We are a young company supplying observation aircraft to civil protection teams. Crews wait hours for a helicopter today, and our first five systems must be in their hands this season.

We need a surveillance quadcopter, battery powered, with its transport case:

1. Hover 30 minutes with full payload, and land with a fifth of the charge left.
2. Payload 1.2 kg in all: day and thermal cameras with their mount, and our radiation probe (32 mm diameter, 142 mm long, two M3 holes 18 mm apart in its end) with its counter (56 x 44 x 20 mm, 12 V).
3. In a hover the cameras look 150 degrees to each side, straight down and 15 degrees up. The picture stays level in a 30 degree bank.
4. Picture and control reach 5 km in open country.
5. Take-off mass up to 8.5 kg; up to 2 m over the rotor tips.
6. Everything packs into one case within a pallet's 800 mm width and 1,200 mm length, up to 700 mm high and 32 kg. One person rolls it, two lift it, and it serves as the take-off stand.
7. Two people have it flying in ten minutes. No propeller can be fitted to the wrong motor, and no single knock may release a joint that is opened for packing.
8. Batteries are changed without tools.
9. A level landing at 1.2 m/s does no damage.
10. Outdoor use from -10 to 50 °C, with light rain.
11. It cannot be armed without a switch on the aircraft. The ground operator can stop the rotors even if the flight computer hangs.
12. Sixty systems a year. This is a premium product: reliability and quick repair come before price.

We have a general machine and assembly shop, and suppliers for castings, mouldings, sheet metal, welding, printed plastics, joinery and electronics. We lay no composite laminate, but finished composite parts may be bought.

## Design

## What half an hour in the air asks for

Adding up the groups gives the working mass: body 1.70, four arms 1.42, four rotors 0.80, landing gear 0.54, battery 1.80 and payload 1.15, or 7.4 kg. The declared nominal masses are 6 kg for the aircraft and 18 kg for the case. I size the drives for the heavier 7.4 kg.

Each rotor must hold 7.4 x 9.81 / 4 = 18 N. With 700 mm propellers I estimate 0.53 N m at 2,260 rpm, which is 125 W each and 502 W for four. At 82 % efficiency, plus 40 W for electronics, the pack gives about 655 W. Half an hour takes 328 Wh of the 444 Wh in a 22.2 V, 20 Ah pack, or 74 %.

The other load cases:

- Full thrust on a cold day is 32 N a rotor.
- The arm lock is rated at 15 N m.
- A hard level landing is taken at 9 g.

## Main choices

| Question | Chosen | Alternative | Why the alternative loses |
|---|---|---|---|
| Rotor size | 700 mm | 600 mm | Shaft power rises by 7/6 to 586 W; half an hour takes 85 % of the pack and breaks the reserve |
| Packing | Arms fold down | Fixed arms | 728 mm between motors plus 107 mm pods is 835 mm, over the 800 mm limit before any case wall |
| | | Arms that unplug | Loose arms, and four power connectors open to dirt |
| Arm root | Metal rings between floor and deck | Tube held by the body shell | PA12 is some forty times softer than aluminium, and a soft root lowers the arm's frequency towards the rotors' 38 Hz |
| Camera place | Under the nose | Under the middle | The skids' front ends stand about 65 degrees off straight ahead, against 46 from the middle; the belly stays free for the probe |

The motors stand 515 mm from the centre. This leaves about 26 mm between neighbouring propeller tips.

## Carrying 32 N from pod to body

At the fold the moment is 32 N x 0.248 m = 7.9 N m, about half the lock's rating. Two 4 mm pins, 32 mm apart, carry it. At 15 N m each level sees 15 / 0.032 = 469 N. The lock pin has a flat for its keeper. Taken between the middles of bush and lug, its bending is about 234 N x 5.5 mm / 4.8 mm³ = 270 MPa, so it is stainless 420.

The outer arm is 42 x 0.6 aluminium tube at 0.21 g/mm. A 1 mm carbon tube weighs about the same, and aluminium takes rivets and glue readily. The stub has a 1.2 mm wall. It sits in two milled rings 46 mm apart, screwed to a 1.2 mm floor and deck. At the outer ring 32 N x 0.381 m = 12.2 N m becomes a couple of 263 N. The shell is bonded to the stub too, but is so much softer that it carries little of it.

Stiffness governs here, not strength. I estimate the lowest arm modes at 46 to 48 Hz, between the hover speed at 38 Hz and blade passing at 75 Hz. A tap test must confirm this.

Unlocking takes two actions: pull a small plunger, then slide the lock pin 23.5 mm.

## Rotors without gears

Each motor is a flat outrunner, 150 rpm/V, driving directly; its stator and magnet ring are bought. Full thrust on a normal day is 30 N at 2,900 rpm and 0.87 N m. The torque constant is 60 / (2π x 150) = 0.064 N m/A, so this takes 13.7 A, inside the controller's 14.5 A limit. Total thrust is 1.65 times the weight. The motor is rated at 0.7 N m and peaks at 0.9, so full thrust is for short bursts. A cold day's 32 N would take 0.93 N m, over that peak, so the controller's limit must come down to 14 A.

Two 15 x 28 x 7 bearings carry the hub. A spacer keeps the press force off the balls, and a wave washer preloads the outer rings. Flats on the hub's tip are turned 22.5 degrees one way or the other by the rotor's hand. On the wrong hub the propeller's captive screws meet no thread.

## A level picture

Roll, tilt and pan each have a hollow-shaft gimbal motor rated at 0.1 N m. Pan moves the most: taking 0.6 kg at a 60 mm radius of gyration, reaching 120 degrees/s in 0.1 s needs 0.00216 x 20.9 = 0.045 N m. A brass weight balances the ball. Four soft dampers carry the gimbal, and two posts catch it if one tears. Camera leads pass through the 8 mm shafts, and stops just past each range protect them.

## Pieces at sixty a year

At this volume, and with five systems due this season, I avoid moulds wherever I can.

| Pieces | Material | Process | What it asks of the shape |
|---|---|---|---|
| Body shell, pods, fairing, bay, gimbal housings | PA12 | Powder sintering | Thin walls, mostly 1.2 to 1.6 mm, bosses built in |
| Dome | ASA | Vacuum forming on one tool | No undercut; its bayonet is a separate ring |
| Floor, deck, motor plates | Aluminium 5052 | Laser cutting | Flat, holes only |
| Pan arm | Aluminium 5052 | Laser, two bends | 5 mm strip |
| Hinge halves, motor bases, hubs | Aluminium 7075 | Turning, milling | Features reached from the ends, cross holes in jigs |
| Stub rings, leg saddles | Aluminium 6061 | Milling | Profile cut through the thickness |
| Arm tubes | Aluminium 6061 | Sawing, drilling | Straight |
| Leg bows | Aluminium 6061 | Bent soft, then aged | Bend radius of five diameters or more |
| Hinge and lock pins | Stainless 420 | Turning | Round; a milled flat on the lock pin |
| Case walls, edging | Plywood, aluminium 6063 | Routing, sawing | Flat panels, stock profiles |
| Packing | Foam | Routing | Pockets with rounded corners |

Propellers (carbon), stators, magnet rings, gimbal motors, cameras, radios, battery and case fittings are bought.

## Wires, and stopping the rotors

One loom runs inside each arm, with plugs at both ends. It crosses the fold through the joint's middle in a braid and two nylon bushes. The flight board has its own 5 V converter.

The four rotor signals pass through gates. The latching button on the body permits arming. Once armed the gates hold themselves open, so a broken button lead cannot drop the aircraft. The ground stop shuts them through the receiver, without the processor.

## Assembly and service

Boards and rings go on the floor, then the shell closes over it. The stubs slide in and are bonded and pinned. Legs, bay, gimbal, deck and battery follow, then the finished arms. An outer arm is exchanged with its pod, and a skid with its two fittings, as these are bonded. For a battery change the crew unhooks a rubber strap, turns the dome 12 degrees, opens two hook-and-loop straps and pulls one plug.

## Check against the brief

| Need | Verdict |
|---|---|
| 1 Endurance | Not shown yet: by calculation a warm pack has 26 % left after 30 minutes, but 328 Wh of the 355 allowed is close for an estimated torque. To be tested, also at -10 °C, and worked out again with the stiffer arms' mass; if the reserve fails, the pack must be larger or flown warm |
| 2 Payload | Open: probe and counter fit, but 1.15 kg of 1.2 is an estimate and little is left over; to be weighed, and the camera mount lightened if it is too much |
| 3 View | Angles met in a hover: 170 degrees each side, 90 down, 20 up; how much legs, skids and antennas hide is to be drawn. Met in a 30 degree bank when looking ahead, with 40 of roll; to the side the horizon can be lost |
| 4 Range | To be tested |
| 5 Mass and span | Met: 7.4 kg of 8.5, before the arms are stiffened, and 1.73 m of 2 |
| 6 Case | Met: 795 x 839 x 594 mm over wheels, corners and bumpers, within 800 x 1,200 x 700; about 25 kg packed of 32, to be weighed. The skids take 610 x 663 mm of its 780 mm square top |
| 7 Set-up | Propeller keying and two-action locks met; ten minutes to be tested, with 16 screws to drive |
| 8 Battery | Met |
| 9 Landing | To be tested, and whether 1.2 m/s stays within 9 g to be worked out; 9 g puts 163 N on each leg, and 163 x 238 / 166 = 234 MPa against about 275 |
| 10 Weather | To be tested |
| 11 Stopping | Met by the circuit's logic; to be proven on the first aircraft |
| 12 Volume, repair, price | No mould but the dome's forming tool; suppliers' dates for the first five are to be asked. An outer arm comes off at its fold, but a stub is bonded into the body, and its repair is to be worked out. Not costed |

Trade-offs I accept, save where a change or a question is named:

- At full thrust the rotors turn at 48 Hz and reach the arm modes. The arms must be stiffened until the tap test shows their modes clear of 48 and 75 Hz, so that none cracks in flight; how, and at what mass, is to be worked out.
- A nearly empty pack cannot give full thrust, as 2,900 rpm alone needs 19.3 V; a hover's speed needs 15.1 V.
- Legs, skids and antennas enter the picture to the side and behind. How much they hide within the 150 degrees must be drawn and shown to the buyer.
- Leaning more than 20 degrees towards where the camera looks, ahead or to the side, loses the horizon. The tilt and its stop must reach 30 degrees up, to match the bank asked for; the slack of the camera leads is to be checked there, and to the side the picture too, as a front rotor's blades cross it.
- No fuse lies in the motor supply; the pack's own protection guards it. Each arm's supply must get its own fuse on the power board, as a chafed loom could burn before the pack trips. One that blows in error drops the aircraft, so tests must show that it bears 14.5 A at 50 °C and still blows before the loom burns.
- A 9 g landing on one skid doubles the load on its two legs to 326 N each; 326 x 238 / 166 = 467 MPa bends them. The brief names only a level landing, so I must ask whether new bows after such a landing will do; if not, they need a stronger tube.

The model that follows has none of these three changes yet, nor the lower current limit, so need 3 is only partly met. No aircraft should be released to the crews before it has all four.

design.py (build123d, millimetres) builds the pieces and their assembly, and ends with product, the parts list, where each made piece names the folder of its shop programs. Its other words: bodies: what moves as one, the first standing still; joins: how the copies of a body hold; joints: a tree, each at 0 in the pose drawn; stops: copies that meet at the end of a range; cables: drawn only; order: each copy with the way it comes from, and how far; show: about six seconds of the product at work; slings: cloth or cord fast to two bodies; yearly: how many are made in a year; spec: the ratings, loads, sizes and flows of such a product; drives: what moves each axis; tools: tool points with their payload; balances: it walks, flies, swims or balances; tolerances: datums, sizes and fits that matter, by piece. Part 1 of 5:

FILE: design.py
"""Surveillance quadcopter with its camera gimbal and equipment bay, standing on its flight case."""

import functools
import math

from build123d import *


# The aircraft's own frame: x aft, y to starboard, z up, origin where the arms' axes cross.

# ---- Common
M3_CLEAR, M25_CLEAR, M4_CLEAR, M6_CLEAR = 3.4, 2.9, 4.5, 6.6
BIG_PILOT, SMALL_PILOT, SMALL_CLEAR = 2.3, 1.7, 2.5  # for thread-forming screws 2.9 and 2.2
CLINCH, CLINCH_HOLE = (6.3, 1.5, 0.9), 4.2  # self-clinching nut M3: body, height, shank; and its hole
BOSS_D, SMALL_BOSS_D = 8, 5.5
PLATE_T, CHASSIS_T = 2, 1.2  # the gimbal's plates; floor and deck
GLUE_GAP, BEARING_GRIP, LEAD_IN = 0.2, 0.01, 0.5  # gap and grip on the diameter
CABLE_BUSH, BUSH_HOLE = (7.6, 8.9, 5), 9  # bore, outside and length of a cable bush, and its hole
SMA_D, SMA_PITCH, SMA_HOLE = 6.35, 0.706, 6.5  # SMA bulkhead thread 1/4-36 and its hole
SMA_STUD, SMA_PLUG, SMA_WASHER = 12, 9, (6.5, 10, 0.5)  # a bulkhead leaves 5.6 or more of its stud free for the coupling nut (MIL-STD-348)

# ---- Body and dome
UNDERSIDE = -38
BELLY = UNDERSIDE + CHASSIS_T
BODY_SKIN = [(154, BELLY), (159, -21), (161, -4), (160, 15), (154, 39.7)]  # radius, height
DOME_SKIN = [(154, 40), (137, 74), (120, 99), (102, 118), (80, 132), (50, 143), (0, 149)]
BODY_WALL, DOME_WALL, RIB_T = 1.5, 1.1, 1.6
SEAM = DOME_SKIN[0][1]
FLOOR_R, FLANGE_R, RIM_SCREW_R = 152, 145, 147
LEDGE_R, LEDGE_Z = 140, (36.3, 38)  # bayonet ledge
LUG_R, LUG_ARC, LUG_Z, LUG_RAMP, DOME_TURN = 145, 8, (33.8, 36.2), (9, 1.3), 12
SEAL_R, SEAL_T = (147, 150), 3
STOP_ANGLE, STOP_Z, STOP_SIZE, STOP_PITCH = 253, 31, (24, 8, 5), 16
LUG_ANGLES = [STOP_ANGLE + 8.9 + 90 * k for k in range(4)]
BUTTON_ANGLE, BUTTON_Z, BUTTON_R, BUTTON_PANEL, BUTTON_STROKE = 277, 24, 159.5, 3, 1.5
STRAP_CORD, STRAP_LIFT, STUD_NECK, STUD_SEAT, STUD_THREAD, DOME_LAP = 2.5, 4.6, 4, 2.5, 7.5, 7
STUD_PROFILE = [(0, -STUD_THREAD), (1.1, -STUD_THREAD), (1.5, 0.4 - STUD_THREAD), (1.5, -1.1), (1.15, -1.1), (1.15, 0), (3.5, 0), (3.5, 2.6),
                (STUD_NECK / 2, 2.6), (STUD_NECK / 2, 6.6), (3.5, 6.6), (3.5, 7.3), (2.8, 8), (0, 8)]
ARM_ANGLES = [315, 45, 135, 225]  # aft port, aft starboard, front starboard, front port
NOSE_ARM = 2
ROOT_FLARE = [(155, 31), (161, 26.3), (168, 23.4), (178, 22.3)]
RING_PIN = (2.5, 10)  # a spring pin, driven from above and covered by the deck, clocks each stub in its outer ring and backs its glue
POD_RIVET_X = 15  # a rivet does the same for each pod in its tube

# ---- Inside the body
# Floor and deck are the two faces of a box, and each stub is its web: two milled rings, screwed to both, take the arm's moment past the shell.
# The arms' lowest modes, sideways and flapping, lie at 46 to 48 Hz: over a fifth above the rotors' 38 Hz in a hover, and over a third under blade passing.
DECK_Z, DECK_R, DECK_HALF, DECK_WINDOWS = 28.5, 139, 104, [((0, -68), (76, 34)), ((-30, 68), (24, 34)), ((30, 68), (24, 34)), ((0, 0), (48, 48))]
STUB_RING_R, STUB_RING_T, STUB_RING_WEB, STUB_RING_HEAD, STUB_RING_LEG, STUB_RING_ARCH = 23.5, 8, 1.5, (26, 18), (8, 10), -25  # head: width, screws' pitch
INNER_RING_X, INNER_RING_PITCH, RING_FOOT = 88, 24, (4, 11)  # the plate under an outer ring: thickness, width of its arms
BATTERY, BATTERY_AT, PAD_T = (190, 76, 59), 18, 3  # it lies aft of the middle, against the camera's weight
BATTERY_STRAP_X, WEBBING = 50, (20, 1)
MAST_AT, MAST_H, GNSS = (0, 66), 66, (38, 38, 10)
BOARD_T, POWER_BOARD, POWER_PITCH, POWER_LIFT = 1.6, (90, 90), 80, 10
FLIGHT_BOARD, FLIGHT_PITCH, FLIGHT_AT = (64, 54), (55, 45), (0, -88)
POWER_SOCKETS = {"battery": (0, -34), "arm 1": (36, -26), "arm 2": (36, 26), "arm 3": (-36, 26), "arm 4": (-36, -26),
                 "flight": (-26, 37), "computer": (-16, 37), "radio": (-7, 37), "gimbal": (9, 37), "payload": (20, 37)}
FLIGHT_SOCKETS = {"arm 1": (27, -12), "arm 2": (27, -4), "arm 3": (27, 4), "arm 4": (27, 12), "power": (-17, 21), "satellite": (2, 22), "computer": (16.5, 22),
                  "gimbal": (-17, -22), "beacon": (-6, -22), "receiver": (6, -22), "button": (17, -22)}
MODULES = {"Navigation computer": ((0, 88), (66, 46, 16)), "Data radio": ((68, 0), (30, 56, 14)), "Receiver": ((-68, 0), (22, 40, 9))}
BOARD_DAMPER, INERTIA_T, BOARD_WASHER = (12, 20), 2, (3.2, 7, 0.5)  # 80 g on four dampers of 0.2 N/mm swing at 16 Hz, and pass on a quarter of a rotor's shake
MODULE_PITCH, MODULE_TAP = 24, 6
BELLY_HOLES = [(-116, 0), (112, 0)]  # open downward: they drain the body and vent the barometer
BELLY_GROMMET, ARM_GROMMET = (12, 8, 16, CHASSIS_T, 2, 0), (16, 12, 19, STUB_RING_WEB, 2, 0.8)  # hole, bore, outside, wall, rim, skin
ARM_WIRES, BEACON_WIRES = [(2.6, -2.4, 2.4), (-2.6, -2.4, 2.4), (0, -2.4, 1.6)], [(0.9, 3, 1.2), (-0.9, 3, 1.2)]  # across, height, thickness

# ---- Arms and folds
MOTOR_R, HINGE_R = 515, 267
TUBE_D, TUBE_WALL, STUB_WALL = 42, 0.6, 1.2
SPIGOT_D, FORK_SPIGOT_D = (TUBE_D - 2 * wall - GLUE_GAP for wall in (TUBE_WALL, STUB_WALL))
HINGE_FLANGE, HINGE_SPIGOT, HINGE_WEB, HINGE_WALL = (5.2, 6.5), 21.5, 8.2, 1.6  # distances from the pins' plane
HINGE_HEAD_D, HINGE_BORE, KNUCKLE_R, PIN_Z = 51, 19, 5, 16
FORK_Y, TONGUE_Y, CHEEK_R, CHEEK_HALF = (7.05, 14), 6.2, 18, 10.3
PIVOT_FORK_Y, PIVOT_TONGUE_Y, SLEEVE_BUSH = (9.5, 14), 8.25, (6, 1)  # the lower lugs; their plain bushes' length, and how far these stand out
FRICTION_WASHER = (10, 1.5)  # outside, and thickness when free; squeezed by a sixth, the two hold 1.3 N m, the arm's own weight
FOLD_BUSH, LOOM_SLEEVE = (15.9, 21.4, 1.6, 3, 0.5), (6.2, 50)  # bore, head, its height, nose, barb; the braid's outside and reach each way
FOLD_STOP, FOLD_STOP_RIVET_X = (15, 9, 16), 14  # length, height and width of the wedge that a folded arm lies against
FOLD_STOP_WELL = 10.5  # its rivet's counterbore takes a riveter's nose of 9
PIN_D, PIN_PLAY, BUSH = 4, 0.03, (5.5, 4, 9.5, 0.75)  # flanged bush 4 x 5.5 x 4: outside, length, flange, its thickness
ARM_RIVET_X, ARM_RIVET_HOLE, ARM_RIVET_ANGLES = 16, 2.5, (45, 135, 225, 315)
FORK_DRAINS = [(-17, 0), (17, 0)]  # the lower one lets rain out of the stub
LEVER_Y, CATCH_Y, LEVER_BOSS_D = (21.5, 24.5), 20, 9
LEVER_OUTLINE = [(-4.5, -20.5), (4.5, -20.5), (4.5, 21.5), (-14, 21.5), (-14, 14), (-4.5, 5)]
LEVER_HOLES = [(-PIN_Z, PIN_D + 0.1), (PIN_Z, PIN_D + 0.2)]  # for the lock pin, bonded in, and over the hinge pin
CATCH_D, CATCH_GROOVE, CATCH_PULL, CATCH_BOSS = 2, (2.4, 3.6), 1.5, (8, 7)  # the plunger's pin, its square groove in the hinge pin with 0.8 to spare each way, its stroke, its boss
CATCH_PILOT = 3.4  # the plunger forms its own thread; its place (0.25), the hinge pin's float (0.2) and the groove's place (0.1) use 0.55 of that spare
LOCK_FLAT, KEEPER_PIN, KEEPER_Y = 1.4, (1.5, 10), 12  # a spring pin in the fork rides on a flat of the lock pin and keeps it captive
FOLD, LOCK_PULL, LOCK_PROUD = 90, 23.5, 2

# ---- Pods, motors and propellers; heights from the arm's axis
POD_TILT, POD_DROP = 2, 2
POD_SKIN = [(36, -29), (44, -26.5), (49.5, -20), (52.5, -9), (53.5, 5), (52.5, 20), (50, 32)]
POD_WALL, POD_NECK, POD_SPIGOT = 1.3, 62, 30
POD_FLARE = [(42, 26), (50, 23.8), (56, 21.7), (POD_NECK, TUBE_D / 2)]
POD_THROAT, POD_SHELF, POD_CHEEK = (33, 46, 68), (39, 2), [(-52, 19), (-52, 22), (-32, 30), (-32, 27)]  # they tie the motor's inner posts to the neck
CAP_R, CAP_Z, CAP_SCREW_R, LAMP_Z = 34.5, (-30, -27.5), 29, 3
MOTOR_PLATE_Z, MOTOR_PLATE_R, MOTOR_SPOKE, MOTOR_PLATE_HOLE = (10.5, 13), 27, 12, 25
POD_POST_R, MOTOR_SCREW_R, ESC_SCREW_R = 43, 22, 32
ROTOR_BEARING = (15, 28, 7)  # bearing 6902
BEARING_Z, WAVE_H, WAVE_PRESS = (13, 25), 1.4, 0.2  # the wave washer's room, and how far it is drawn into the faces that it presses
STATOR_D, STATOR_BORE, STATOR_Z, SLOTS = 81, 33, (21, 29), 36
STATOR_YOKE, TOOTH, SHOE, COIL_HEAD = (31, 33), 2.2, (0.8, 5.6), 2.5
RING_R, RING_Z, MAGNETS = (40.9, 42.6, 44), (20, 33), 40
BASE_FLANGE = (52, 3.5)
HUB_FLANGE, HUB_PILOT, HUB_BORE = (31, 33, 39.5), 12, 11
BELL_RIM, BELL_LIP, BELL_BREAK = (33.3, 34.4), (45.5, 29.5), 0.3  # heights of the rim; radius and height of the lip; the chamfer on their edges
BELL_TOP, BELL_R, BELL_HEAD = 42, 52, 6.72  # the bell's own screws lie sunk under the propeller, ISO 10642 M3
ARM_PLUG, ARM_PLUG_NOSE, ARM_PLUG_AT = (10, 15, 6), (5, 13, 4), (-26, 0, -2)  # XT30 (2+2) plug of the arm's loom
PLUG_CONTACT, PLUG_CONTACTS = 2, [(-4, 0), (4, 0)]
PROP_PILOT, PROP_SCREW_R, PROP_HUB, CLAMP_PLATE = 6, 11.5, (24, 4.6), (34, 1.5)
PROP_KEY, PROP_KEY_ANGLE = (3.5, 5), 22.5  # flats on the pilot's tip, turned by the rotor's hand: on the wrong hub a propeller's screws reach no thread
PROP_SCREW, PROP_WASHER, HUB_INSERT = (14, 6, 2.2), (3.2, 7, 0.6), (5, 4.25)  # captive screw: length, thread, waist; its spring washer; the hub's steel insert
PROP_Z = BELL_TOP + PROP_HUB[1] / 2
# radius, chord, pitch angle, thickness, sweep, rise
BLADE = [(16, 30, 0, 4, 0, 0), (34, 36, 7, 4.2, 0, 0.5), (55, 49, 17, 4.2, 0, 1.5), (85, 60, 18.5, 4, -1, 0), (120, 61, 15, 3.7, 0, 0), (170, 56, 11, 3.2, 0, 1),
         (220, 49, 8, 2.7, 0, 2), (270, 41, 6, 2.2, 0, 3), (310, 33, 5, 1.8, 1, 4), (335, 24, 4, 1.5, 3, 6), (350, 11, 3.5, 1.2, 7, 10)]
BLADE_EDGE, BLADE_CAMBER, CHORD_STEPS = 0.8, 0.04, (0, 0.08, 0.25, 0.5, 0.75, 1)
HANDS, PROP_ANGLES = (1, -1, 1, -1), (89, 90, 95, 90)  # +1 turns anticlockwise from above

# ---- Beacon under the front starboard arm
BEACON_X, BEACON_D, BEACON_WALL, BEACON_SLEEVE, BEACON_WAY = 213, 40, 1.3, (179, 246), 12
LENS_Z, BEACON_END, BEACON_BOARD_D, BEACON_PITCH = (-92, -83), -113, 33, 25
BEACON_BOARD_Z, BEACON_SEAT, BEACON_POST_D = sum(LENS_Z) / 2 + 3, 2.5, 6.6  # the lamps lie 3 under the board, and look out through the middle of the lens

# ---- Landing gear
LEG_D, LEG_WALL, LEG_X = 15, 1.2, 95  # the bows bear 9 g, a level landing at 1.4 m/s
LEG_RUN = [(84, 27, 75), (30, 35, 320), (30, 18, 75)]  # from the middle outward: straight, bend angle, bend radius, which is 5 diameters or more
SKID_Z, SKID_D, SKID_WALL, SKID_L, PLUG_L = -354, 12, 0.8, 600, 5
FITTING_D, FITTING_NECK, FITTING_Z, FITTING_BOLT = 19, 17.5, (9, 34, 52), 26  # heights: leg's end, step, mouth
SADDLE_W, SADDLE_PITCH, SADDLE_WALL, SADDLE_EAR, SADDLE_GAP = 12, 34, 2.5, 4, 0.4
SADDLE_Y = LEG_X - SADDLE_PITCH / 2  # its inner screw lies under an arm's axis

# ---- Gimbal; its own frame has x ahead, y to port, origin in the ball's centre
BALL_AT, BALL_R, BALL_WALL, BALL_TILT = (-160, 0, -188), 64, 1.4, 20
BALL_SIDE, BALL_PAN, BALL_SPLIT, BALL_FACE = 48, (42, 44), 26, 47
FACE_T, FACE_OUTLINE = 4, [(-39, 43), (39, 43), (30, -43), (-30, -43)]
FACE_SCREWS = [(-29, 13), (29, 13), (-23, -26), (23, -26)]
DAY_Z, THERMAL_Z, DAY_WINDOW, THERMAL_WINDOW, WINDOW_T = 19.5, -22, 24, 18, 1.5
DAY_CAMERA, THERMAL_CORE, SHELF_T = (-44, 34, 34), (8, 32, 21), 2.5  # back, front, width
DAY_SCREWS, THERMAL_SCREWS = (-8, 2), (13, 21)
SHELL_SCREWS, SHELL_SCREW_WAY = [(20, -23), (20, 23)], 11  # reached through the yoke's discs, so the ball opens where it hangs
BALL_FLANGE, BALL_GASKET = (3, 1.6), (3, 2)  # width and thickness of the seam's flanges; the gasket free and squeezed
DRIVER_BOX, DRIVER_AT = (26, 40, 10), (-20, -6)  # the tilt motor's driver
FAN, FAN_AT, FAN_PITCH, FAN_LIFT = (20, 6, 18), (0, 30), 16, 3.5  # side, depth, throat; it stirs the shut ball, whose skin sheds 6 W at 13 K
BALL_VENT, SHAFT_PLUG_L = (22, 0.3), 6  # a membrane behind the tilt bearing lets the ball breathe; a plug shuts the tilt shaft round its leads
SHAFT_LEADS = [(-1.9, 1.2), (0, 2), (1.9, 1.2)]  # height and thickness of the leads in the roll and tilt shafts
GM_D, GM_L, GM_OUT_D, GM_OUT, GM_WAY, GM_CASE_R, GM_OUT_R, GM_TAP = 35, 22, 20, 7, 8, 14, 7.4, 7  # gimbal motor
TILT_BEARING, TILT_SEAT, PIVOT_PLAY = (10, 19, 5), 19.05, 0.02  # bearing 6800, its reamed seat for bonding, and its slip fit on the pivot
YOKE_R, YOKE_H, YOKE_Y, YOKE_DISC_R, YOKE_BACK = (66, 71), 36, (49, 53), 39, (-74, -70)
COVER_TOP, COVER_SEAT, COVER_SCREWS, PIVOT_NECK, PIVOT_FLANGE = 60, 2, [(9, -29), (9, 29)], 12.5, (18, 2)
DRUM_D, DRUM_WALL, DRUM_X, DRUM_SCREW_R = 52, 1.5, (-104, -78.5), 21.5
ROLL_FACE = YOKE_BACK[0] - GM_OUT
PAN_ARM_T, PAN_ARM_W, PAN_ARM_NOSE, PAN_ARM_UNDER, PAN_ARM_FOOT, PAN_ARM_SLANT = 5, 22, 11, 70, 27, 23  # its two bends are 45 degrees each
NECK_X, NECK_TOP, NECK_SCREWS, YOKE_GROOVE = (-93, -81), 42, [(-7, 34), (7, 34)], 5
PAN_SLOT, DUCT_DEPTH, DUCT_WALL, DUCT_BEND = (26, 5.6), 4.4, 1.2, 15  # the leads turn inside a slot of the pan arm, and run on in a duct that stays 4 clear of the ball
DUCT_SCREWS, DUCT_EAR = [(x, y) for x in (-36, -62) for y in (-7, 7)], 3
PAN_FACE = PAN_ARM_UNDER + PAN_ARM_T + GM_OUT
PAN_RANGE, ROLL_RANGE, TILT_RANGE, OVERRUN = 170, 40, (-20, 90), 4  # stops stand about this far past each range, and save the cables
STOP_PIN, STOP_PIN_HOLE, STOP_PIN_OUT = (3, 8), 2.97, 3.5  # dowel, its reamed hole in metal, and how far it stands out
PAN_STOP_R, ROLL_STOP_R, TILT_STOP_R, TILT_PIN_ANGLE = 30, 20.5, 35, 165
WEIGHT, WEIGHT_PLACE = (30, 7), (56, 35, 25)  # balances the ball: its seat's radius, and its angles down and to port
DAMPER_D, DAMPER_H, DAMPERS = 17, 16, [(52, -24), (52, 24), (-80, -11), (-80, 11)]  # the gimbal sinks 1 mm on them, and swings at 16 Hz
CATCH_POSTS, CATCH_POST_L, CATCH_HOLE = [(0, -36), (0, 36)], 25, 9  # they stand free in the carrier while the gimbal sways, and catch it after 7 mm if a damper tears
CATCH_WASHER = (3.2, 12, 1)
CARRIER_Z, CARRIER_R, CARRIER_TAIL = PAN_FACE + DAMPER_H, 71, (-92, 46)
CARRIER_POSTS, CARRIER_POST_L = [(-35, -40), (-35, 40), (-84, -36), (-84, 36)], 50
FAIRING_SKIN = [(72, 100), (70, 117), (62, 141), (43, 166), (19, 182), (0, 185)]
FAIRING_WALL, FAIRING_EDGE, FAIRING_SCREWS = 1.2, [(-36, 100), (-15, 149)], [(46, -46), (46, 46), (-10, -64), (-10, 64)]
CONTROLLER_X, CONTROLLER = -56, (26, 52, 10)
ENCODER_X, ENCODER_BOX = 38, (26, 40, 14)  # the video encoder stands in the open air under the fairing

BAY_X, BAY_HALF, BAY_Z, BAY_WALL = (-58, -15, 73, 140), 40, (-134, -68), 1.6  # nose, bulkheads, end wall
ANTENNA_PAD = 3.2  # wall under an antenna's nut
BAY_POSTS, BAY_POST_L = [(-50, -32), (-50, 32), (120, -32), (120, 32)], 30
PROBE_AT, PROBE_D, PROBE_FROM, SLEEVE_D, SLEEVE_X = (-13, -106), 32, -4, 50, (92, 136)
BOX_END, BOX_HALF, BOX_Z, BOX_WALL = 220, 38, (-120, -68), 1.3
BOX_SCREW, COUNTER_X, COUNTER = (146, -94), 182, (56, 44, 20)
VIDEO_X, VIDEO_Y, VIDEO_Z = -50, (-40, 2), (-140, -102)
VIDEO_SCREWS, PAYLOAD_HUB_AT, PAYLOAD_HUB = [(-34, -108), (-34, -126)], (-31, -14), (24, 44, 16)
ANTENNAS = {"Control antenna": ((-37, 28), 232), "Video antenna": ((-38, -18), 96), "Probe antenna": ((27, -47), 128), "Data antenna": ((120, -66), 176)}

# ---- Flight case
CASE_W, CASE_H, LID_H, CASE_LOW, CASE_SHIFT = 780, 570, 197, 18.5, 6
PLY, EDGE_W, EDGE_T, RIM_H = 6, 22, 1.5, 19
EDGE_NOSE, EDGE_FLUTES, FLUTE = 1.5, (5, 8.5), (1.6, 0.35)  # the edging's broken corner, and the two flutes along each leg
CASE_TOP = CASE_LOW + CASE_H
CASE_SEAM, HALF = CASE_TOP - LID_H, CASE_W / 2
PANEL = HALF - EDGE_T  # outer face of the plywood
RIM_END, RIM_WEB, RIM_RIVET, RIM_FLUTES = 380, (2, 5), 11.5, (16.5, 5)
RIVET_D, RIVET_HOLE, RIVET_IN, FITTING_T = 4, 4.1, 14.5, 1  # blind rivet 4 x 12
EDGE_RIVETS, BASE_RIVETS, LID_RIVETS = (-200, 0, 200), (150, 270), (490,)
CORNER_WING, CORNER_RIVET, CORNER_BALL = [(0, 0), (24, 0), (40, 22), (22, 40), (0, 24)], 27, (14, 10)
BRACE, BRACE_RIVETS = (30, 40), [(24, RIM_RIVET), (RIVET_IN, 31), (RIVET_IN, RIM_RIVET)]
HANDLE, HANDLE_WELL, GRIP, BAIL_PIVOT, BAIL_Y = (154, 102), (126, 72, 14), (17, 92), (29, -4), -22
HANDLE_RIVETS = [*((x, y) for x in (-69, -24, 24, 69) for y in (-44, 44)), (-70.5, 0), (70.5, 0)]
FRONT_HANDLES, SIDE_HANDLES = [(0, 105, 0)], [(-229, 290, 0), (0, 288, 90), (229, 290, 0)]  # along, height, turn
LATCH_S, LATCH_W, LATCH_Z, LATCH_WELL = 215, 105, (-66, 38), (80, -50, 23, 14)
HOOK_PIVOT, HOOK_OPEN = (-46, -3.4), 45
LATCH_RIVETS = [(side * x, z) for side in (-1, 1) for x, z in ((48, RIM_RIVET), (30, 31), (48, -RIM_RIVET), (48, -38), (30, -58))] + [(0, 31), (0, -58)]
LID_HINGE_S, LID_HINGE, LID_HINGE_RIVETS, LID_AXIS, LID_OPEN = 215, (76, 19), (-25, 25), 5, 100
STAY_S, STAY_Z = 168, 14.5  # the screws of the lid's straps, along the side and from the seam
WHEEL_R, WHEEL_W, WHEEL_IN, WHEEL_PLATE_R, HOOD_R, HOOD_DEPTH = 30, 18, 11.5, 72, (34, 36), 30
WHEEL_RIVETS = [(58, 16), (43, 43), (16, 58)]
FOOT, FOOT_AT, BUMPER, BUMPER_AT = (38, 20), (-342, 335), (75, 55), (330, 515)

# ---- Inside the case: polyethylene foam of 45 kg/m3, 100 kPa at a quarter's squeeze
FOAM, CUSHION_T, CRADLE_T, FOAM_CORNER = (740, 70), 20, 40, 7  # each skid lies on a cushion strip, in the slot of a cradle
LID_PAD = (320, 240, 80)  # outside, bore, height: the dome enters it 55 deep, and is pressed down on the cushions
SKID_SLOT, LEG_POCKET, NUT_ROOM = 14, (22, 28, 4), 20  # the pocket of a skid fitting: along, across, and how far inboard
POD_POCKET, POD_BLOCK, POD_CORNER = (249, 326, 109), (20, 16, 110), 11  # for a folded pod: from and to radius, width; its block's walls and height
PROP_SLOT, PROP_PITCH, RACK_T = (712, 18), 30, 60  # each propeller stands on edge, gripped at its widest
HAND_ROOM = 110

Z_ARM = CASE_TOP - EDGE_T + FITTING_D / 2 - SKID_Z
HEADING = 45  # the nose points between the two arms that lie along -x and -y


# ======================================================================== Features

UP = (Align.CENTER, Align.CENTER, Align.MIN)
HERE, FLIP = Location(), Rot(180, 0, 0)
ALONG_X = Location(Plane.YZ)  # z along +x; sketch axes y, z
TO_MINUS_Y = Location(Plane.XZ)  # z along -y; sketch axes x, z
ALONG_Y = Rot(-90, 0, 0)  # z along +y; sketch axes x, -z


def circle_of(radius, count, start=0):
    return [(radius * math.cos(a), radius * math.sin(a)) for a in (math.radians(start + 360 * k / count) for k in range(count))]


def corners(x, y):
    return [(-x / 2, -y / 2), (x / 2, -y / 2), (x / 2, y / 2), (-x / 2, y / 2)]


def outline(points, plane=Plane.XZ):
    with BuildSketch(plane) as sketch:
        with BuildLine():
            Polyline(*points, close=True)
        make_face()
    return sketch.sketch


def curved(curve, *rest, plane=Plane.XZ):
    """A smooth curve, closed by straight lines through the other points."""
    with BuildSketch(plane) as sketch:
        with BuildLine():
            Spline(*curve)
            Polyline(curve[-1], *rest, curve[0])
        make_face()
    return sketch.sketch


def inset(curve, wall):
    """The inner face of a skin that is given from its lower end upward."""
    inner = []
    for k, (r, z) in enumerate(curve):
        (r0, z0), (r1, z1) = curve[max(k - 1, 0)], curve[min(k + 1, len(curve) - 1)]
        way = math.atan2(z1 - z0, r1 - r0)
        if r == 0:
            inner.append((0, z - wall))
        elif k in (0, len(curve) - 1):
            inner.append((r - wall / max(math.sin(way), 0.3), z))
        else:
            inner.append((r - wall * math.sin(way), z + wall * math.cos(way)))
    return inner


def filled(curve):
    """Half section of the solid that a skin bounds."""
    return curved(curve, *([(0, curve[-1][1])] if curve[-1][0] else []), (0, curve[0][1]))


def post(d, z0, z1, *spots, on=HERE, mode=Mode.ADD):
    with Locations(*[on * Pos(x, y, z0) for x, y in spots or [(0, 0)]]):
        Cylinder(d / 2, z1 - z0, align=UP, mode=mode)


def bore(d, z0, z1, *spots, on=HERE):
    post(d, z0, z1, *spots, on=on, mode=Mode.SUBTRACT)


def lead_in(d, z, on=HERE):
    """Chamfers the mouth of a bore that opens upward at z."""
    with Locations(on * Pos(0, 0, z - LEAD_IN)):
        Cone(d / 2, d / 2 + LEAD_IN, LEAD_IN, align=UP, mode=Mode.SUBTRACT)


def block(x, y, z, on=HERE, r=0, mode=Mode.ADD):
    """A block between limits; r rounds its upright edges."""
    with BuildSketch(Plane(on * Pos(sum(x) / 2, sum(y) / 2, z[0]))) as sketch:
        RectangleRounded(x[1] - x[0], y[1] - y[0], r) if r else Rectangle(x[1] - x[0], y[1] - y[0])
    extrude(sketch.sketch, z[1] - z[0], mode=mode)


def pocket(x, y, z, on=HERE, r=0):
    block(x, y, z, on, r, Mode.SUBTRACT)


def both(size):
    return (-size / 2, size / 2)


def ring_section(r0, r1, z0, z1, angle=0):
    return outline([(r0, z0), (r1, z0), (r1, z1), (r0, z1)], Plane.XZ.rotated((0, 0, angle)))


def make_turned(profile):
    with BuildPart() as piece:
        revolve(outline(profile), Axis.Z)
    return piece.part


def make_tube(d, wall, length):
    with BuildPart() as tube:
        post(d, 0, length)
        bore(d - 2 * wall, 0, length)
    return tube.part


# ======================================================================== Body

def on_skin(angle, radius, z, lean):
    """A place on the body with z pointing out of the skin and y up along it."""
    return Rot(0, 0, angle) * Pos(radius, 0, z) * Rot(0, -lean, 0) * ALONG_X


STOP_AT = on_skin(STOP_ANGLE, 156.4, STOP_Z + 0.8, 15)
BUTTON_AT = on_skin(BUTTON_ANGLE, BUTTON_R, BUTTON_Z, 10)
BODY_STUD, DOME_STUDS = on_skin(84, 158, 27, 13.5), [on_skin(angle, 144.72, 60, 27.1) for angle in (96, 283)]
STRAP_ENDS = [(stud * Pos(0, 0, STRAP_LIFT)).position for stud in (BODY_STUD, DOME_STUDS[0])]
STRAP_SPAN = (STRAP_ENDS[1] - STRAP_ENDS[0]).length
STRAP_AT = Location(Plane(sum(STRAP_ENDS, Vector()) / 2, x_dir=STRAP_ENDS[1] - STRAP_ENDS[0],
                          z_dir=(Plane(BODY_STUD).z_dir + Plane(DOME_STUDS[0]).z_dir).project_to_plane(Plane((0, 0, 0), z_dir=STRAP_ENDS[1] - STRAP_ENDS[0]))))
STOP_SCREWS = [(-STOP_PITCH / 2, -1), (STOP_PITCH / 2, -1)]
RIM_SCREWS = circle_of(RIM_SCREW_R, 4)
OUTER_RING_X, OUTER_RING_PITCH = (LEG_X + SADDLE_PITCH / 2 + SADDLE_Y) / math.sqrt(2), (LEG_X + SADDLE_PITCH / 2 - SADDLE_Y) * math.sqrt(2)  # a saddle's outer screw enters the ring
FOOT_NUT = (OUTER_RING_X - OUTER_RING_PITCH / 2, 0)  # and its inner screw a nut in the ring's foot
STUB_END = INNER_RING_X - STUB_RING_T / 2 + STUB_RING_WEB
ARM_RIVET_GRIP = TUBE_WALL + GLUE_GAP / 2 + HINGE_WALL
RING_PIN_AT = Pos(0, 0, STUB_RING_T / 2) * ALONG_Y  # in an outer ring, z up through its head


def on_arms(*spots):
    """Places that are given along and across an arm, for all four."""
    return [tuple((Rot(0, 0, angle) * Pos(*spot)).position)[:2] for angle in ARM_ANGLES for spot in spots]


DECK_SCREWS = on_arms(*[(x, y) for x in (INNER_RING_X, OUTER_RING_X) for y in both(STUB_RING_HEAD[1])])
INNER_RING_SCREWS, OUTER_RING_SCREWS = (on_arms(*[(x, y) for y in both(pitch)]) for x, pitch in ((INNER_RING_X, INNER_RING_PITCH), (OUTER_RING_X, OUTER_RING_PITCH)))
FOOT_SCREWS = [(x, y) for x, y in OUTER_RING_SCREWS if abs(y) > abs(x)]  # the others also hold a saddle


def make_body_shell():
    seat, mouth = TUBE_D + GLUE_GAP, ROOT_FLARE[-1][0]
    with BuildPart() as shell:
        revolve(filled(BODY_SKIN), Axis.Z)
        revolve(filled(inset(BODY_SKIN, BODY_WALL)), Axis.Z, mode=Mode.SUBTRACT)
        revolve(outline([(FLANGE_R, BELLY), (153.5, BELLY), (154.2, BELLY + 2), (FLANGE_R, BELLY + 2)]), Axis.Z)  # floor flange
        revolve(outline([(LEDGE_R, LEDGE_Z[0]), (154.3, LEDGE_Z[0]), (153.7, LEDGE_Z[1]), (LEDGE_R, LEDGE_Z[1])]), Axis.Z)
        for angle in LUG_ANGLES:  # where the dome's lugs drop through
            revolve(ring_section(LEDGE_R - 1, LUG_R + 0.8, LEDGE_Z[0] - 1, SEAM, angle + DOME_TURN - LUG_ARC / 2 - 0.5), Axis.Z, LUG_ARC + 1, mode=Mode.SUBTRACT)
        for angle in ARM_ANGLES:
            arm = Rot(0, 0, angle)
            revolve(curved(ROOT_FLARE, (mouth, 0), (ROOT_FLARE[0][0], 0), plane=Plane(arm)), Axis((0, 0, 0), Plane(arm).x_dir))
            bore(seat, FLANGE_R, mouth + 1, on=arm * ALONG_X)
            lead_in(seat, mouth, arm * ALONG_X)
        post(BOSS_D, BELLY, BELLY + 9, *RIM_SCREWS)
        bore(BIG_PILOT, BELLY, BELLY + 9, *RIM_SCREWS)
        post(19, -BUTTON_PANEL, 0, on=BUTTON_AT)  # flat seat of the safety button
        bore(12.2, -6, 2, on=BUTTON_AT)
        post(BOSS_D + 1, -STUD_SEAT, 0, on=BODY_STUD)
        bore(M3_CLEAR, -STUD_SEAT, 0, on=BODY_STUD)
        block(both(STOP_SIZE[0]), (-5, 3.5), (-2.5, -0.8), STOP_AT)  # flat seat of the dome stop
        bore(5, -0.3, 2, *STOP_SCREWS, on=STOP_AT)
        bore(SMALL_CLEAR, -3, 0, *STOP_SCREWS, on=STOP_AT)
        pocket(both(3.4), both(6.4), (-3, 2), STOP_AT, 1.6)
    return shell.part


def make_dome_stop():
    with BuildPart() as stop:
        block(both(STOP_SIZE[0]), (-4.5, 1.2), (-2.5 - STOP_SIZE[2], -2.5), STOP_AT, 1)
        block(both(3), both(6), (-2.5, 0), STOP_AT, 1.4)
        with BuildSketch(Plane(Rot(0, 0, STOP_ANGLE) * Pos(0, 0, LUG_Z[0] - 4))):
            with Locations((145, 0)):
                Rectangle(8, STOP_SIZE[0])
        extrude(amount=LUG_Z[1] - LUG_Z[0] + 3.8)  # the nose that a lug runs against
        bore(SMALL_PILOT, -12, 0, *STOP_SCREWS, on=STOP_AT)
    return stop.part


def make_dome():
    with BuildPart() as dome:
        revolve(filled(DOME_SKIN), Axis.Z)
        revolve(filled(inset(DOME_SKIN, DOME_WALL)), Axis.Z, mode=Mode.SUBTRACT)
        for stud in DOME_STUDS:
            bore(M3_CLEAR, -5, 2, on=stud)
    return dome.part


def make_dome_ring():
    """Bonded into the dome's rim; it presses on the seal and carries the bayonet's lugs"""
    skirt, top = (LEDGE_R - 2.2, LEDGE_R - 0.7), SEAM + DOME_LAP
    with BuildPart() as ring:
        revolve(filled(inset(DOME_SKIN, DOME_WALL + GLUE_GAP / 2)), Axis.Z)
        post(4 * LEDGE_R, SEAM, top, mode=Mode.INTERSECT)
        revolve(outline([(0, SEAM), (skirt[0], SEAM), (skirt[0], SEAM + 1.4), (150.4, SEAM + 1.4), (148, top), (0, top)]), Axis.Z, mode=Mode.SUBTRACT)
        revolve(ring_section(*skirt, LUG_Z[0], SEAM + 1), Axis.Z)
        for angle in LUG_ANGLES:
            revolve(ring_section(skirt[0] + 0.5, LUG_R, *LUG_Z, angle - LUG_ARC / 2), Axis.Z, LUG_ARC)
            ramp = [(-1, LUG_Z[1] - LUG_RAMP[1]), (LUG_RAMP[0], LUG_Z[1]), (LUG_RAMP[0], SEAM - 1), (-1, SEAM - 1)]  # draws the dome down as it is turned
            extrude(outline(ramp, Plane(Rot(0, 0, angle - LUG_ARC / 2) * Pos(skirt[1] + 0.05, 0, 0) * ALONG_X)), 8, dir=Plane(Rot(0, 0, angle - LUG_ARC / 2)).x_dir, mode=Mode.SUBTRACT)
    return ring.part


def make_dome_seal():
    """Squeezed by 0.9 it presses with about 80 N, and the dome turns on its slip film with 6 N m"""
    with BuildPart() as seal:
        with BuildSketch():
            Circle(SEAL_R[1])
            Circle(SEAL_R[0], mode=Mode.SUBTRACT)
        extrude(amount=SEAL_T)
    return seal.part


def make_strap_stud():
    return make_turned(STUD_PROFILE)


def make_dome_strap():
    """An O-ring stretched by a quarter over two studs; it pulls the dome against its stop."""
    wide = STUD_NECK + STRAP_CORD
    with BuildPart() as strap:
        with BuildLine() as path:
            Line((0, -wide / 2), (STRAP_SPAN / 2, -wide / 2))
            ThreePointArc((STRAP_SPAN / 2, -wide / 2), ((STRAP_SPAN + wide) / 2, 0), (STRAP_SPAN / 2, wide / 2))
            Line((STRAP_SPAN / 2, wide / 2), (-STRAP_SPAN / 2, wide / 2))
            ThreePointArc((-STRAP_SPAN / 2, wide / 2), (-(STRAP_SPAN + wide) / 2, 0), (-STRAP_SPAN / 2, -wide / 2))
            Line((-STRAP_SPAN / 2, -wide / 2), (0, -wide / 2))
        with BuildSketch(Plane.YZ):
            with Locations((-wide / 2, 0)):
                Circle(STRAP_CORD / 2)
        sweep(path=path.wire())
    return strap.part


def from_gimbal(spots):
    return [(BALL_AT[0] - x, -y) for x, y in spots]


def module_screws(name):
    (x, y), size = MODULES[name]
    return [(x + s, y) if size[0] > size[1] else (x, y + s) for s in both(MODULE_PITCH)]


POWER_SCREWS = corners(POWER_PITCH, POWER_PITCH)
POWER_TOP, FLIGHT_Z = BELLY + POWER_LIFT + BOARD_T, BELLY + BOARD_DAMPER[1] + INERTIA_T + BOARD_WASHER[2]
FLIGHT_SCREWS = [(FLIGHT_AT[0] + x, FLIGHT_AT[1] + y) for x, y in corners(*FLIGHT_PITCH)]
MAST_FEET = [(0, y) for y in both(30)]
MAST_SCREWS = [(MAST_AT[0] + x, MAST_AT[1] + y) for x, y in MAST_FEET]


def make_floor():
    with BuildPart() as floor:
        with BuildSketch():
            Circle(FLOOR_R)
            with Locations(*on_arms(FOOT_NUT), *INNER_RING_SCREWS, *OUTER_RING_SCREWS, *RIM_SCREWS, *POWER_SCREWS, *FLIGHT_SCREWS, *BAY_POSTS, *from_gimbal(CARRIER_POSTS),
                           *(s for name in MODULES for s in module_screws(name))):
                Circle(M3_CLEAR / 2, mode=Mode.SUBTRACT)
            with Locations(*BELLY_HOLES):
                Circle(BELLY_GROMMET[0] / 2, mode=Mode.SUBTRACT)
            with Locations(ANTENNAS["Data antenna"][0]):
                Circle(SMA_HOLE / 2, mode=Mode.SUBTRACT)
        extrude(amount=CHASSIS_T)
    return floor.part


def make_stub_ring(pitch, foot, web):
    """Stands on two legs between floor and deck; y is up, and z runs outward along the stub"""
    (leg, shin), seat = STUB_RING_LEG, TUBE_D + GLUE_GAP
    half = (pitch + leg) / 2
    with BuildPart() as ring:
        with BuildSketch() as side:
            Circle(STUB_RING_R)
            Rectangle(STUB_RING_HEAD[0], DECK_Z, align=(Align.CENTER, Align.MIN))
            Polygon((-half, foot), (half, foot), (half, foot + shin), (STUB_RING_R / 2, 0), (-STUB_RING_R / 2, 0), (-half, foot + shin), align=None)
            fillet([v for v in side.vertices() if abs(math.hypot(v.X, v.Y) - STUB_RING_R) < 0.01 and abs(v.Y) > 1], 3.5)
            with Locations((0, foot)):
                RectangleRounded(pitch - leg, 2 * (STUB_RING_ARCH - foot), 3.5, mode=Mode.SUBTRACT)
        extrude(amount=STUB_RING_T)
        bore(seat, web, STUB_RING_T)
        lead_in(seat, STUB_RING_T)
        if web:
            bore(ARM_GROMMET[0], 0, web)
        else:
            bore(RING_PIN[0], 0, DECK_Z, on=RING_PIN_AT)
            lead_in(RING_PIN[0], DECK_Z, RING_PIN_AT)
        for frame, spots, depth in stub_ring_holes(pitch, foot):
            bore(3, -depth, 0, *spots, on=frame)
    return ring.part


def stub_ring_holes(pitch, foot):
    """The tapped holes in head and legs: the face's frame, their places and their depth."""
    return [(Pos(0, y, STUB_RING_T / 2) * face, [(x, 0) for x in both(apart)], depth) for y, face, apart, depth in ((DECK_Z, ALONG_Y, STUB_RING_HEAD[1], 7.5), (foot, TO_MINUS_Y, pitch, 9.5))]


INNER_RING, OUTER_RING = (INNER_RING_PITCH, BELLY, STUB_RING_WEB), (OUTER_RING_PITCH, BELLY + RING_FOOT[0], 0)


def make_inner_stub_ring():
    return make_stub_ring(*INNER_RING)


def make_outer_stub_ring():
    return make_stub_ring(*OUTER_RING)


def make_ring_foot():
    """Backs the floor where a saddle clamps the leg bow, and leads a landing into the outer ring"""
    reach = OUTER_RING_PITCH / 2
    with BuildPart() as foot:
        with BuildSketch():
            for side in (-1, 1):
                with Locations((reach / 2, side * reach / 2)):
                    SlotCenterToCenter(SADDLE_PITCH, RING_FOOT[1], rotation=side * 45)
            Circle(CLINCH_HOLE / 2, mode=Mode.SUBTRACT)
            with Locations((reach, -reach), (reach, reach)):
                Circle(M3_CLEAR / 2, mode=Mode.SUBTRACT)
        extrude(amount=RING_FOOT[0])
    return foot.part


def make_grommet(size, wires=()):
    """A grommet in a wall whose outer face is z = 0; a blind one is slit, and is laid round its wires once their plugs have passed the hole."""
    hole, inner, outer, wall, rim, skin = size
    with BuildPart() as grommet:
        post(outer, 0, rim)
        post(outer, -wall - rim, -wall)
        fillet(grommet.edges().filter_by(GeomType.CIRCLE), 0.4 * rim)
        post(hole, -wall, 0)
        bore(inner, -wall - rim, rim - skin)
        mouths = grommet.edges().filter_by(GeomType.CIRCLE).filter_by(lambda edge: abs(edge.radius - inner / 2) < 0.01).sort_by(Axis.Z)
        fillet(mouths[:1] if skin else mouths, 0.2 * rim)
        for y, z, d in wires:
            bore(d, 0, rim, (y, z))
        for z in {z for _, z, _ in wires}:
            pocket((-inner / 4, inner / 4), (z - 0.05, z + 0.05), (0, rim))
        if wires:
            pocket(both(0.1), (-outer, max(z for _, z, _ in wires)), (-wall - rim, rim))
    return grommet.part


def make_deck():
    with BuildPart() as deck:
        with BuildSketch() as plan:
            Rectangle(2 * DECK_HALF, 2 * DECK_HALF)
            Circle(DECK_R, mode=Mode.INTERSECT)  # it passes the shell's ledge
            fillet(plan.vertices(), 6)
            for at, size in DECK_WINDOWS:  # for the leads of battery and satellite antenna
                with Locations(at):
                    RectangleRounded(*size, 10, mode=Mode.SUBTRACT)
            with GridLocations(2 * BATTERY_STRAP_X, BATTERY[1] + WEBBING[1], 2, 2):
                SlotOverall(WEBBING[0] + 6, 4.5, mode=Mode.SUBTRACT)
            with Locations(*DECK_SCREWS, *MAST_SCREWS):
                Circle(M3_CLEAR / 2, mode=Mode.SUBTRACT)
        extrude(amount=CHASSIS_T)
    return deck.part


def make_battery_pad():
    with BuildPart() as pad:
        with BuildSketch():
            RectangleRounded(BATTERY[0] - 4, BATTERY[1] - 8, 6)
            RectangleRounded(60, 46, 12, mode=Mode.SUBTRACT)
        extrude(amount=PAD_T)
    return pad.part


def make_battery():
    with BuildPart() as pack:
        Box(*BATTERY, align=UP)
        fillet(pack.edges().filter_by(Axis.Z), 5)
        block((-30 - BATTERY_AT, -14 - BATTERY_AT), (-BATTERY[1] / 2 - 10, 0), (20, 30), r=2)  # XT90 anti-spark socket
    return pack.part


def make_battery_strap():
    low, high = -PAD_T - CHASSIS_T, BATTERY[2]
    with BuildPart() as strap:
        block(both(BATTERY[1] + 2 * WEBBING[1]), (low - WEBBING[1], high + WEBBING[1]), both(WEBBING[0]), ALONG_X, WEBBING[1])
        pocket(both(BATTERY[1]), (low, high), both(WEBBING[0]), ALONG_X)
    return strap.part


def make_antenna_mast():
    with BuildPart() as mast:
        block(both(15), both(39), (0, 2), r=4)
        post(BOSS_D, 0, 9, *MAST_FEET)
        post(14, 0, MAST_H)
        block(both(GNSS[0]), both(18), (MAST_H - 2, MAST_H), r=4)
        bore(11.4, 0, MAST_H)
        bore(BIG_PILOT, 0, 9, *MAST_FEET)
        bore(M3_CLEAR, MAST_H - 2, MAST_H, *[(x, 0) for x in both(MODULE_PITCH)])
    return mast.part


def make_module(size, fins=0):
    """A cased electronic unit standing on z = 0, with two M3 holes underneath and a keyed socket at each end"""
    long, short = max(size[:2]), min(size[:2])
    along = HERE if size[0] >= size[1] else Rot(0, 0, 90)
    with BuildPart() as unit:
        block(both(long), both(short), (0, size[2]), along, 2.5)
        for k in range(fins):
            y = (k - (fins - 1) / 2) * (short - 6) / fins
            pocket(both(long - 10), (y - 1, y + 1), (size[2] - 2.5, size[2]), along)
        for end in (-1, 1):
            pocket((end * long / 2 - 2, end * long / 2 + 2), both(11), (2.5, 6.5), along)
        bore(3, 0, MODULE_TAP, *[(x, 0) for x in both(MODULE_PITCH)], on=along)
    return unit.part


def make_board(size, holes):
    with BuildPart() as board:
        with BuildSketch():
            RectangleRounded(*size, 4)
            with Locations(*holes):
                Circle(1.6, mode=Mode.SUBTRACT)
        extrude(amount=BOARD_T)
    return board.part


def make_power_board():
    return make_board(POWER_BOARD, POWER_SCREWS)


def make_flight_board():
    return make_board(FLIGHT_BOARD, corners(*FLIGHT_PITCH))


def make_inertia_plate():
    """Lies under the flight board, and gives its dampers a mass to work on"""
    with BuildPart() as plate:
        with BuildSketch():
            RectangleRounded(*FLIGHT_BOARD, 4)
            with Locations(*corners(*FLIGHT_PITCH)):
                Circle(M3_CLEAR / 2, mode=Mode.SUBTRACT)
        extrude(amount=INERTIA_T)
    return plate.part


def make_safety_button():
    with BuildPart() as button:
        revolve(outline([(0, -18), (5, -18), (5, -12), (6, -12), (6, 0), (7, 0), (7, 0.7), (6.2, 1.5), (4.6, 1.5), (4.6, -1), (5.2, -1), (5.2, -2 - BUTTON_STROKE), (0, -2 - BUTTON_STROKE)]), Axis.Z)
        for x in both(5):
            block((x - 0.25, x + 0.25), both(2.2), (-23, -18))
    return button.part


def make_safety_button_cap():
    return make_turned([(0, -2), (5.1, -2), (5.1, -1), (4.55, -1), (4.55, 1.5), (4.2, 1.8), (0, 1.8)])


# ======================================================================== Arms

STUB_L, ARM_L = HINGE_R - HINGE_FLANGE[1] - STUB_END, MOTOR_R - POD_NECK - HINGE_R - HINGE_FLANGE[1]
TUBE_RIVET_Z = ARM_RIVET_X - HINGE_FLANGE[1]
STUB_CLOCK_Z, ARM_CLOCK_Z = HINGE_R - HINGE_FLANGE[1] - OUTER_RING_X, ARM_L - POD_RIVET_X


def radial(angle, z):
    return Pos(0, 0, z) * Rot(0, 0, angle) * ALONG_X


STOP_RIVET_HOLE = (180, FOLD_STOP_RIVET_X - HINGE_FLANGE[1], RIVET_HOLE)  # angle from the top, distance from the fold's end, diameter
STUB_HOLES, ARM_HOLES = [(0, STUB_CLOCK_Z, RING_PIN[0]), STOP_RIVET_HOLE], [(0, ARM_CLOCK_Z, ARM_RIVET_HOLE)]
NOSE_STUB_HOLES = [*STUB_HOLES, (180, HINGE_R - HINGE_FLANGE[1] - BEACON_X, BUSH_HOLE)]

def make_riveted_tube(wall, length, holes):
    """z runs from the end at the fold."""
    with BuildPart() as tube:
        add(make_tube(TUBE_D, wall, length))
        for angle in ARM_RIVET_ANGLES:
            bore(ARM_RIVET_HOLE, 0, TUBE_D, on=radial(angle, TUBE_RIVET_Z))
        for angle, z, d in holes:
            bore(d, 0, TUBE_D, on=radial(angle, z))
    return tube.part


def make_stub_tube():
    return make_riveted_tube(STUB_WALL, STUB_L, STUB_HOLES)


def make_nose_stub_tube():
    return make_riveted_tube(STUB_WALL, STUB_L, NOSE_STUB_HOLES)


def make_arm_tube():
    return make_riveted_tube(TUBE_WALL, ARM_L, ARM_HOLES)


def hinge_blank(spigot):
    """Turned outline of a hinge half: z along the tube, the pins' plane at z = 0."""
    inner, r = SPIGOT_D / 2 - HINGE_WALL, spigot / 2
    return [(HINGE_BORE / 2, -HINGE_WEB), (inner, -HINGE_WEB), (inner, -HINGE_SPIGOT), (r - 0.4, -HINGE_SPIGOT), (r, 0.4 - HINGE_SPIGOT), (r, -HINGE_FLANGE[1]),
            (TUBE_D / 2, -HINGE_FLANGE[1]), (TUBE_D / 2, -KNUCKLE_R), (HINGE_HEAD_D / 2, -KNUCKLE_R), (HINGE_HEAD_D / 2, KNUCKLE_R), (HINGE_BORE / 2, KNUCKLE_R)]


def fork_lugs():
    with BuildSketch() as lugs:
        for x, (inner, outer) in ((-PIN_Z, FORK_Y), (PIN_Z, PIVOT_FORK_Y)):
            with Locations(*[(x, y) for y in both(inner + outer)]):
                Rectangle(2 * KNUCKLE_R, outer - inner)
    return lugs.sketch


def tongue_lugs():
    with BuildSketch() as lugs:
        Circle(TUBE_D / 2)
        Circle(CHEEK_R, mode=Mode.SUBTRACT)
        Rectangle(2 * CHEEK_HALF, 2 * TUBE_D, mode=Mode.INTERSECT)  # two cheeks, 0.2 short of the fork's flange; they stop the arm while the lock pin is out
        for x, half in ((PIN_Z, TONGUE_Y), (-PIN_Z, PIVOT_TONGUE_Y)):
            with Locations((x, 0)):
                Rectangle(2 * KNUCKLE_R, 2 * half)
    return lugs.sketch


def make_hinge_half(lugs, spigot, hole):
    with BuildSketch(Plane.XY.offset(-HINGE_FLANGE[0])) as cleared:
        Circle(HINGE_HEAD_D)
        add(lugs, mode=Mode.SUBTRACT)
    with BuildSketch(Plane.XZ) as knuckles:
        with Locations((PIN_Z, 0)):
            Rectangle(2 * KNUCKLE_R, 2 * KNUCKLE_R, align=(Align.MIN, Align.MIN))
            Circle(KNUCKLE_R, mode=Mode.SUBTRACT)
        with Locations((-PIN_Z, 0)):
            Rectangle(2 * KNUCKLE_R, 2 * KNUCKLE_R, align=(Align.MAX, Align.MIN))
            Circle(KNUCKLE_R, mode=Mode.SUBTRACT)
    with BuildPart() as half:
        revolve(outline(hinge_blank(spigot)), Axis.Z)
        extrude(cleared.sketch, 2 * TUBE_D, mode=Mode.SUBTRACT)
        extrude(knuckles.sketch, TUBE_D, both=True, mode=Mode.SUBTRACT)
        bore(hole, -TUBE_D, TUBE_D, (-PIN_Z, 0), (PIN_Z, 0), on=ALONG_Y)
        for angle in ARM_RIVET_ANGLES:
            bore(ARM_RIVET_HOLE, 0, TUBE_D, on=radial(angle, -ARM_RIVET_X))
    return half.part


STOP_RIVET_GRIP = 7.5
STOP_RIVET_SEAT = SPIGOT_D / 2 - HINGE_WALL + STOP_RIVET_GRIP
KEEPER_OFF = LOCK_FLAT + 0.1 + KEEPER_PIN[0] / 2
KEEPER_AT = Pos(-PIN_Z - KNUCKLE_R, KEEPER_Y, -KEEPER_OFF) * Rot(0, -90, 0)  # on the fork's upper lug, z out of its hole


def make_hinge_fork():
    with BuildPart() as fork:
        add(make_hinge_half(fork_lugs(), FORK_SPIGOT_D, PIN_D))
        bore(KEEPER_PIN[0], -2 * KNUCKLE_R, 0, on=KEEPER_AT)
        bore(ARM_RIVET_HOLE, -HINGE_WEB, 0, *FORK_DRAINS)
        bore(RIVET_HOLE, 0, TUBE_D, on=radial(0, -FOLD_STOP_RIVET_X))
        mouth = PIVOT_FORK_Y[0] + LEAD_IN  # leads the friction washers in
        extrude(outline([(-mouth, KNUCKLE_R), (mouth, KNUCKLE_R), (mouth - 1, KNUCKLE_R - 1), (1 - mouth, KNUCKLE_R - 1)], Plane.YZ), TUBE_D, dir=(1, 0, 0), mode=Mode.SUBTRACT)
    return fork.part


def make_hinge_tongue():
    with BuildSketch(Plane.XZ) as corner:  # the lower knuckle is fully round, as the loom may lie on it
        with Locations((-PIN_Z, 0)):
            Rectangle(2 * KNUCKLE_R, 2 * KNUCKLE_R, align=(Align.MIN, Align.MIN))
            Circle(KNUCKLE_R, mode=Mode.SUBTRACT)
    with BuildPart() as tongue:
        add(make_hinge_half(tongue_lugs(), SPIGOT_D, BUSH[0]))
        extrude(corner.sketch, PIVOT_TONGUE_Y + 1, both=True, mode=Mode.SUBTRACT)
    return tongue.part


def make_fold_stop():
    """The wedge under a stub, in the fold's frame; the folded arm's tube lies in its hollow face."""
    (long, high, wide), r = FOLD_STOP, TUBE_D / 2
    face, clear = PIN_Z - r, -PIN_Z - math.hypot(KNUCKLE_R, HINGE_FLANGE[0]) - 0.3  # the tongue's lug swings over its nose
    side = [(0, clear), (0, -r - high), (face - long / 2, -r - high), (face - long, -r - 1.5), (face - long, 2 - r), (-HINGE_FLANGE[1] - 0.3, 2 - r), (-HINGE_FLANGE[1] - 0.3, clear)]
    with BuildPart() as stop:
        extrude(outline(side), wide / 2, both=True)
        bore(TUBE_D, -TUBE_D, 0, on=ALONG_X)
        bore(TUBE_D, -TUBE_D, 0, (PIN_Z, 0))
        bore(RIVET_HOLE, -TUBE_D, 0, (-FOLD_STOP_RIVET_X, 0))
        bore(FOLD_STOP_WELL, -TUBE_D, -STOP_RIVET_SEAT, (-FOLD_STOP_RIVET_X, 0))
    return stop.part


def make_fold_bush():
    """Snaps into a hinge half's web, whose open face is z = 0"""
    (inner, head, high, nose, barb), r, web = FOLD_BUSH, HINGE_BORE / 2, HINGE_WEB - HINGE_FLANGE[0]
    with BuildPart() as bush:
        revolve(outline([(inner / 2, high), (head / 2, high), (head / 2, 0), (r, 0), (r, -web), (r + barb, -web), (r - barb, -web - nose), (inner / 2, -web - nose)]), Axis.Z)
        for end, radius in ((-1, 1.4), (0, 0.8)):
            fillet(bush.edges().filter_by(GeomType.CIRCLE).filter_by(lambda edge: abs(edge.radius - inner / 2) < 0.01).sort_by(Axis.Z)[end], radius)
        pocket((0, head), both(0.5), (-web - nose, high))  # slit, to be laid round the loom
    return bush.part


PIN_R, CLIP_Y = (PIN_D - PIN_PLAY) / 2, FORK_Y[1] + 0.1
GROOVE_Y = [CATCH_Y + side for side in both(CATCH_GROOVE[1])]
HINGE_PIN_PROFILE = [(0, -FORK_Y[1] - 1.6), (3, -FORK_Y[1] - 1.6), (3.5, -FORK_Y[1] - 1.1), (3.5, -FORK_Y[1]), (PIN_R, -FORK_Y[1]),
                     (PIN_R, CLIP_Y), (1.6, CLIP_Y), (1.6, CLIP_Y + 0.7), (PIN_R, CLIP_Y + 0.7),  # groove for E-clip DIN 6799 3.2
                     (PIN_R, GROOVE_Y[0]), (CATCH_GROOVE[0] / 2, GROOVE_Y[0]), (CATCH_GROOVE[0] / 2, GROOVE_Y[1]), (PIN_R, GROOVE_Y[1]),  # the plunger drops in here
                     (PIN_R, LEVER_Y[1] - 2), (PIN_R - 1, LEVER_Y[1]), (0, LEVER_Y[1])]  # the cone lifts it as the lock is pushed home
LOCK_L = LEVER_Y[1] + FORK_Y[1] + LOCK_PROUD
LOCK_PIN_PROFILE = [(0, -1.2), (2.6, -1.2), (3, -0.8), (3, 0), (PIN_R, 0), (PIN_R, LOCK_L - 1.2), (PIN_R - 0.6, LOCK_L), (0, LOCK_L)]
LOCK_FLAT_Z = (LEVER_Y[1] - KEEPER_Y - KEEPER_PIN[0], LEVER_Y[1] - KEEPER_Y + LOCK_PULL + 0.7)
PLUNGER_Z = -PIN_Z - PIN_D / 2 - 0.05


def make_hinge_pin():
    return make_turned(HINGE_PIN_PROFILE)


def make_lock_pin():
    with BuildPart() as pin:
        revolve(outline(LOCK_PIN_PROFILE), Axis.Z)
        pocket((-PIN_D, -LOCK_FLAT), both(2 * PIN_D), LOCK_FLAT_Z)
    return pin.part


def make_lock_lever():
    """Handle of the lock pin. Its foot slips over the end of the hinge pin, where an indexing plunger locks it until its knob is pulled."""
    with BuildPart() as lever:
        with BuildSketch(Plane.XZ.offset(-LEVER_Y[1])) as side:
            with BuildLine():
                Polyline(*LEVER_OUTLINE, close=True)
            make_face()
            fillet(side.vertices(), 3.5)
        extrude(amount=LEVER_Y[1] - LEVER_Y[0])
        post(LEVER_BOSS_D - 0.4, FORK_Y[1], LEVER_Y[1], (0, -PIN_Z), on=ALONG_Y)
        post(LEVER_BOSS_D - 0.4, CLIP_Y + 1.4, LEVER_Y[1], (0, PIN_Z), on=ALONG_Y)
        post(CATCH_BOSS[0], PLUNGER_Z - CATCH_BOSS[1], -PIN_Z, (0, CATCH_Y))
        for z, d in LEVER_HOLES:
            bore(d, 0, TUBE_D, (0, z), on=ALONG_Y)
        bore(CATCH_PILOT, PLUNGER_Z - CATCH_BOSS[1], -PIN_Z, (0, CATCH_Y))
    return lever.part


# ======================================================================== Pods and rotors

POD_POSTS, CAP_SCREWS = circle_of(POD_POST_R, 4, 45), circle_of(CAP_SCREW_R, 3)
MOTOR_SCREWS, ESC_SCREWS, PROP_SCREWS = circle_of(MOTOR_SCREW_R, 4), circle_of(ESC_SCREW_R, 2, 45), circle_of(PROP_SCREW_R, 4, 45)
LAMP_AT = Pos(POD_SKIN[4][0] - 3.6, 0, LAMP_Z) * ALONG_X
BELL_SCREWS = circle_of(PROP_SCREW_R, 4)
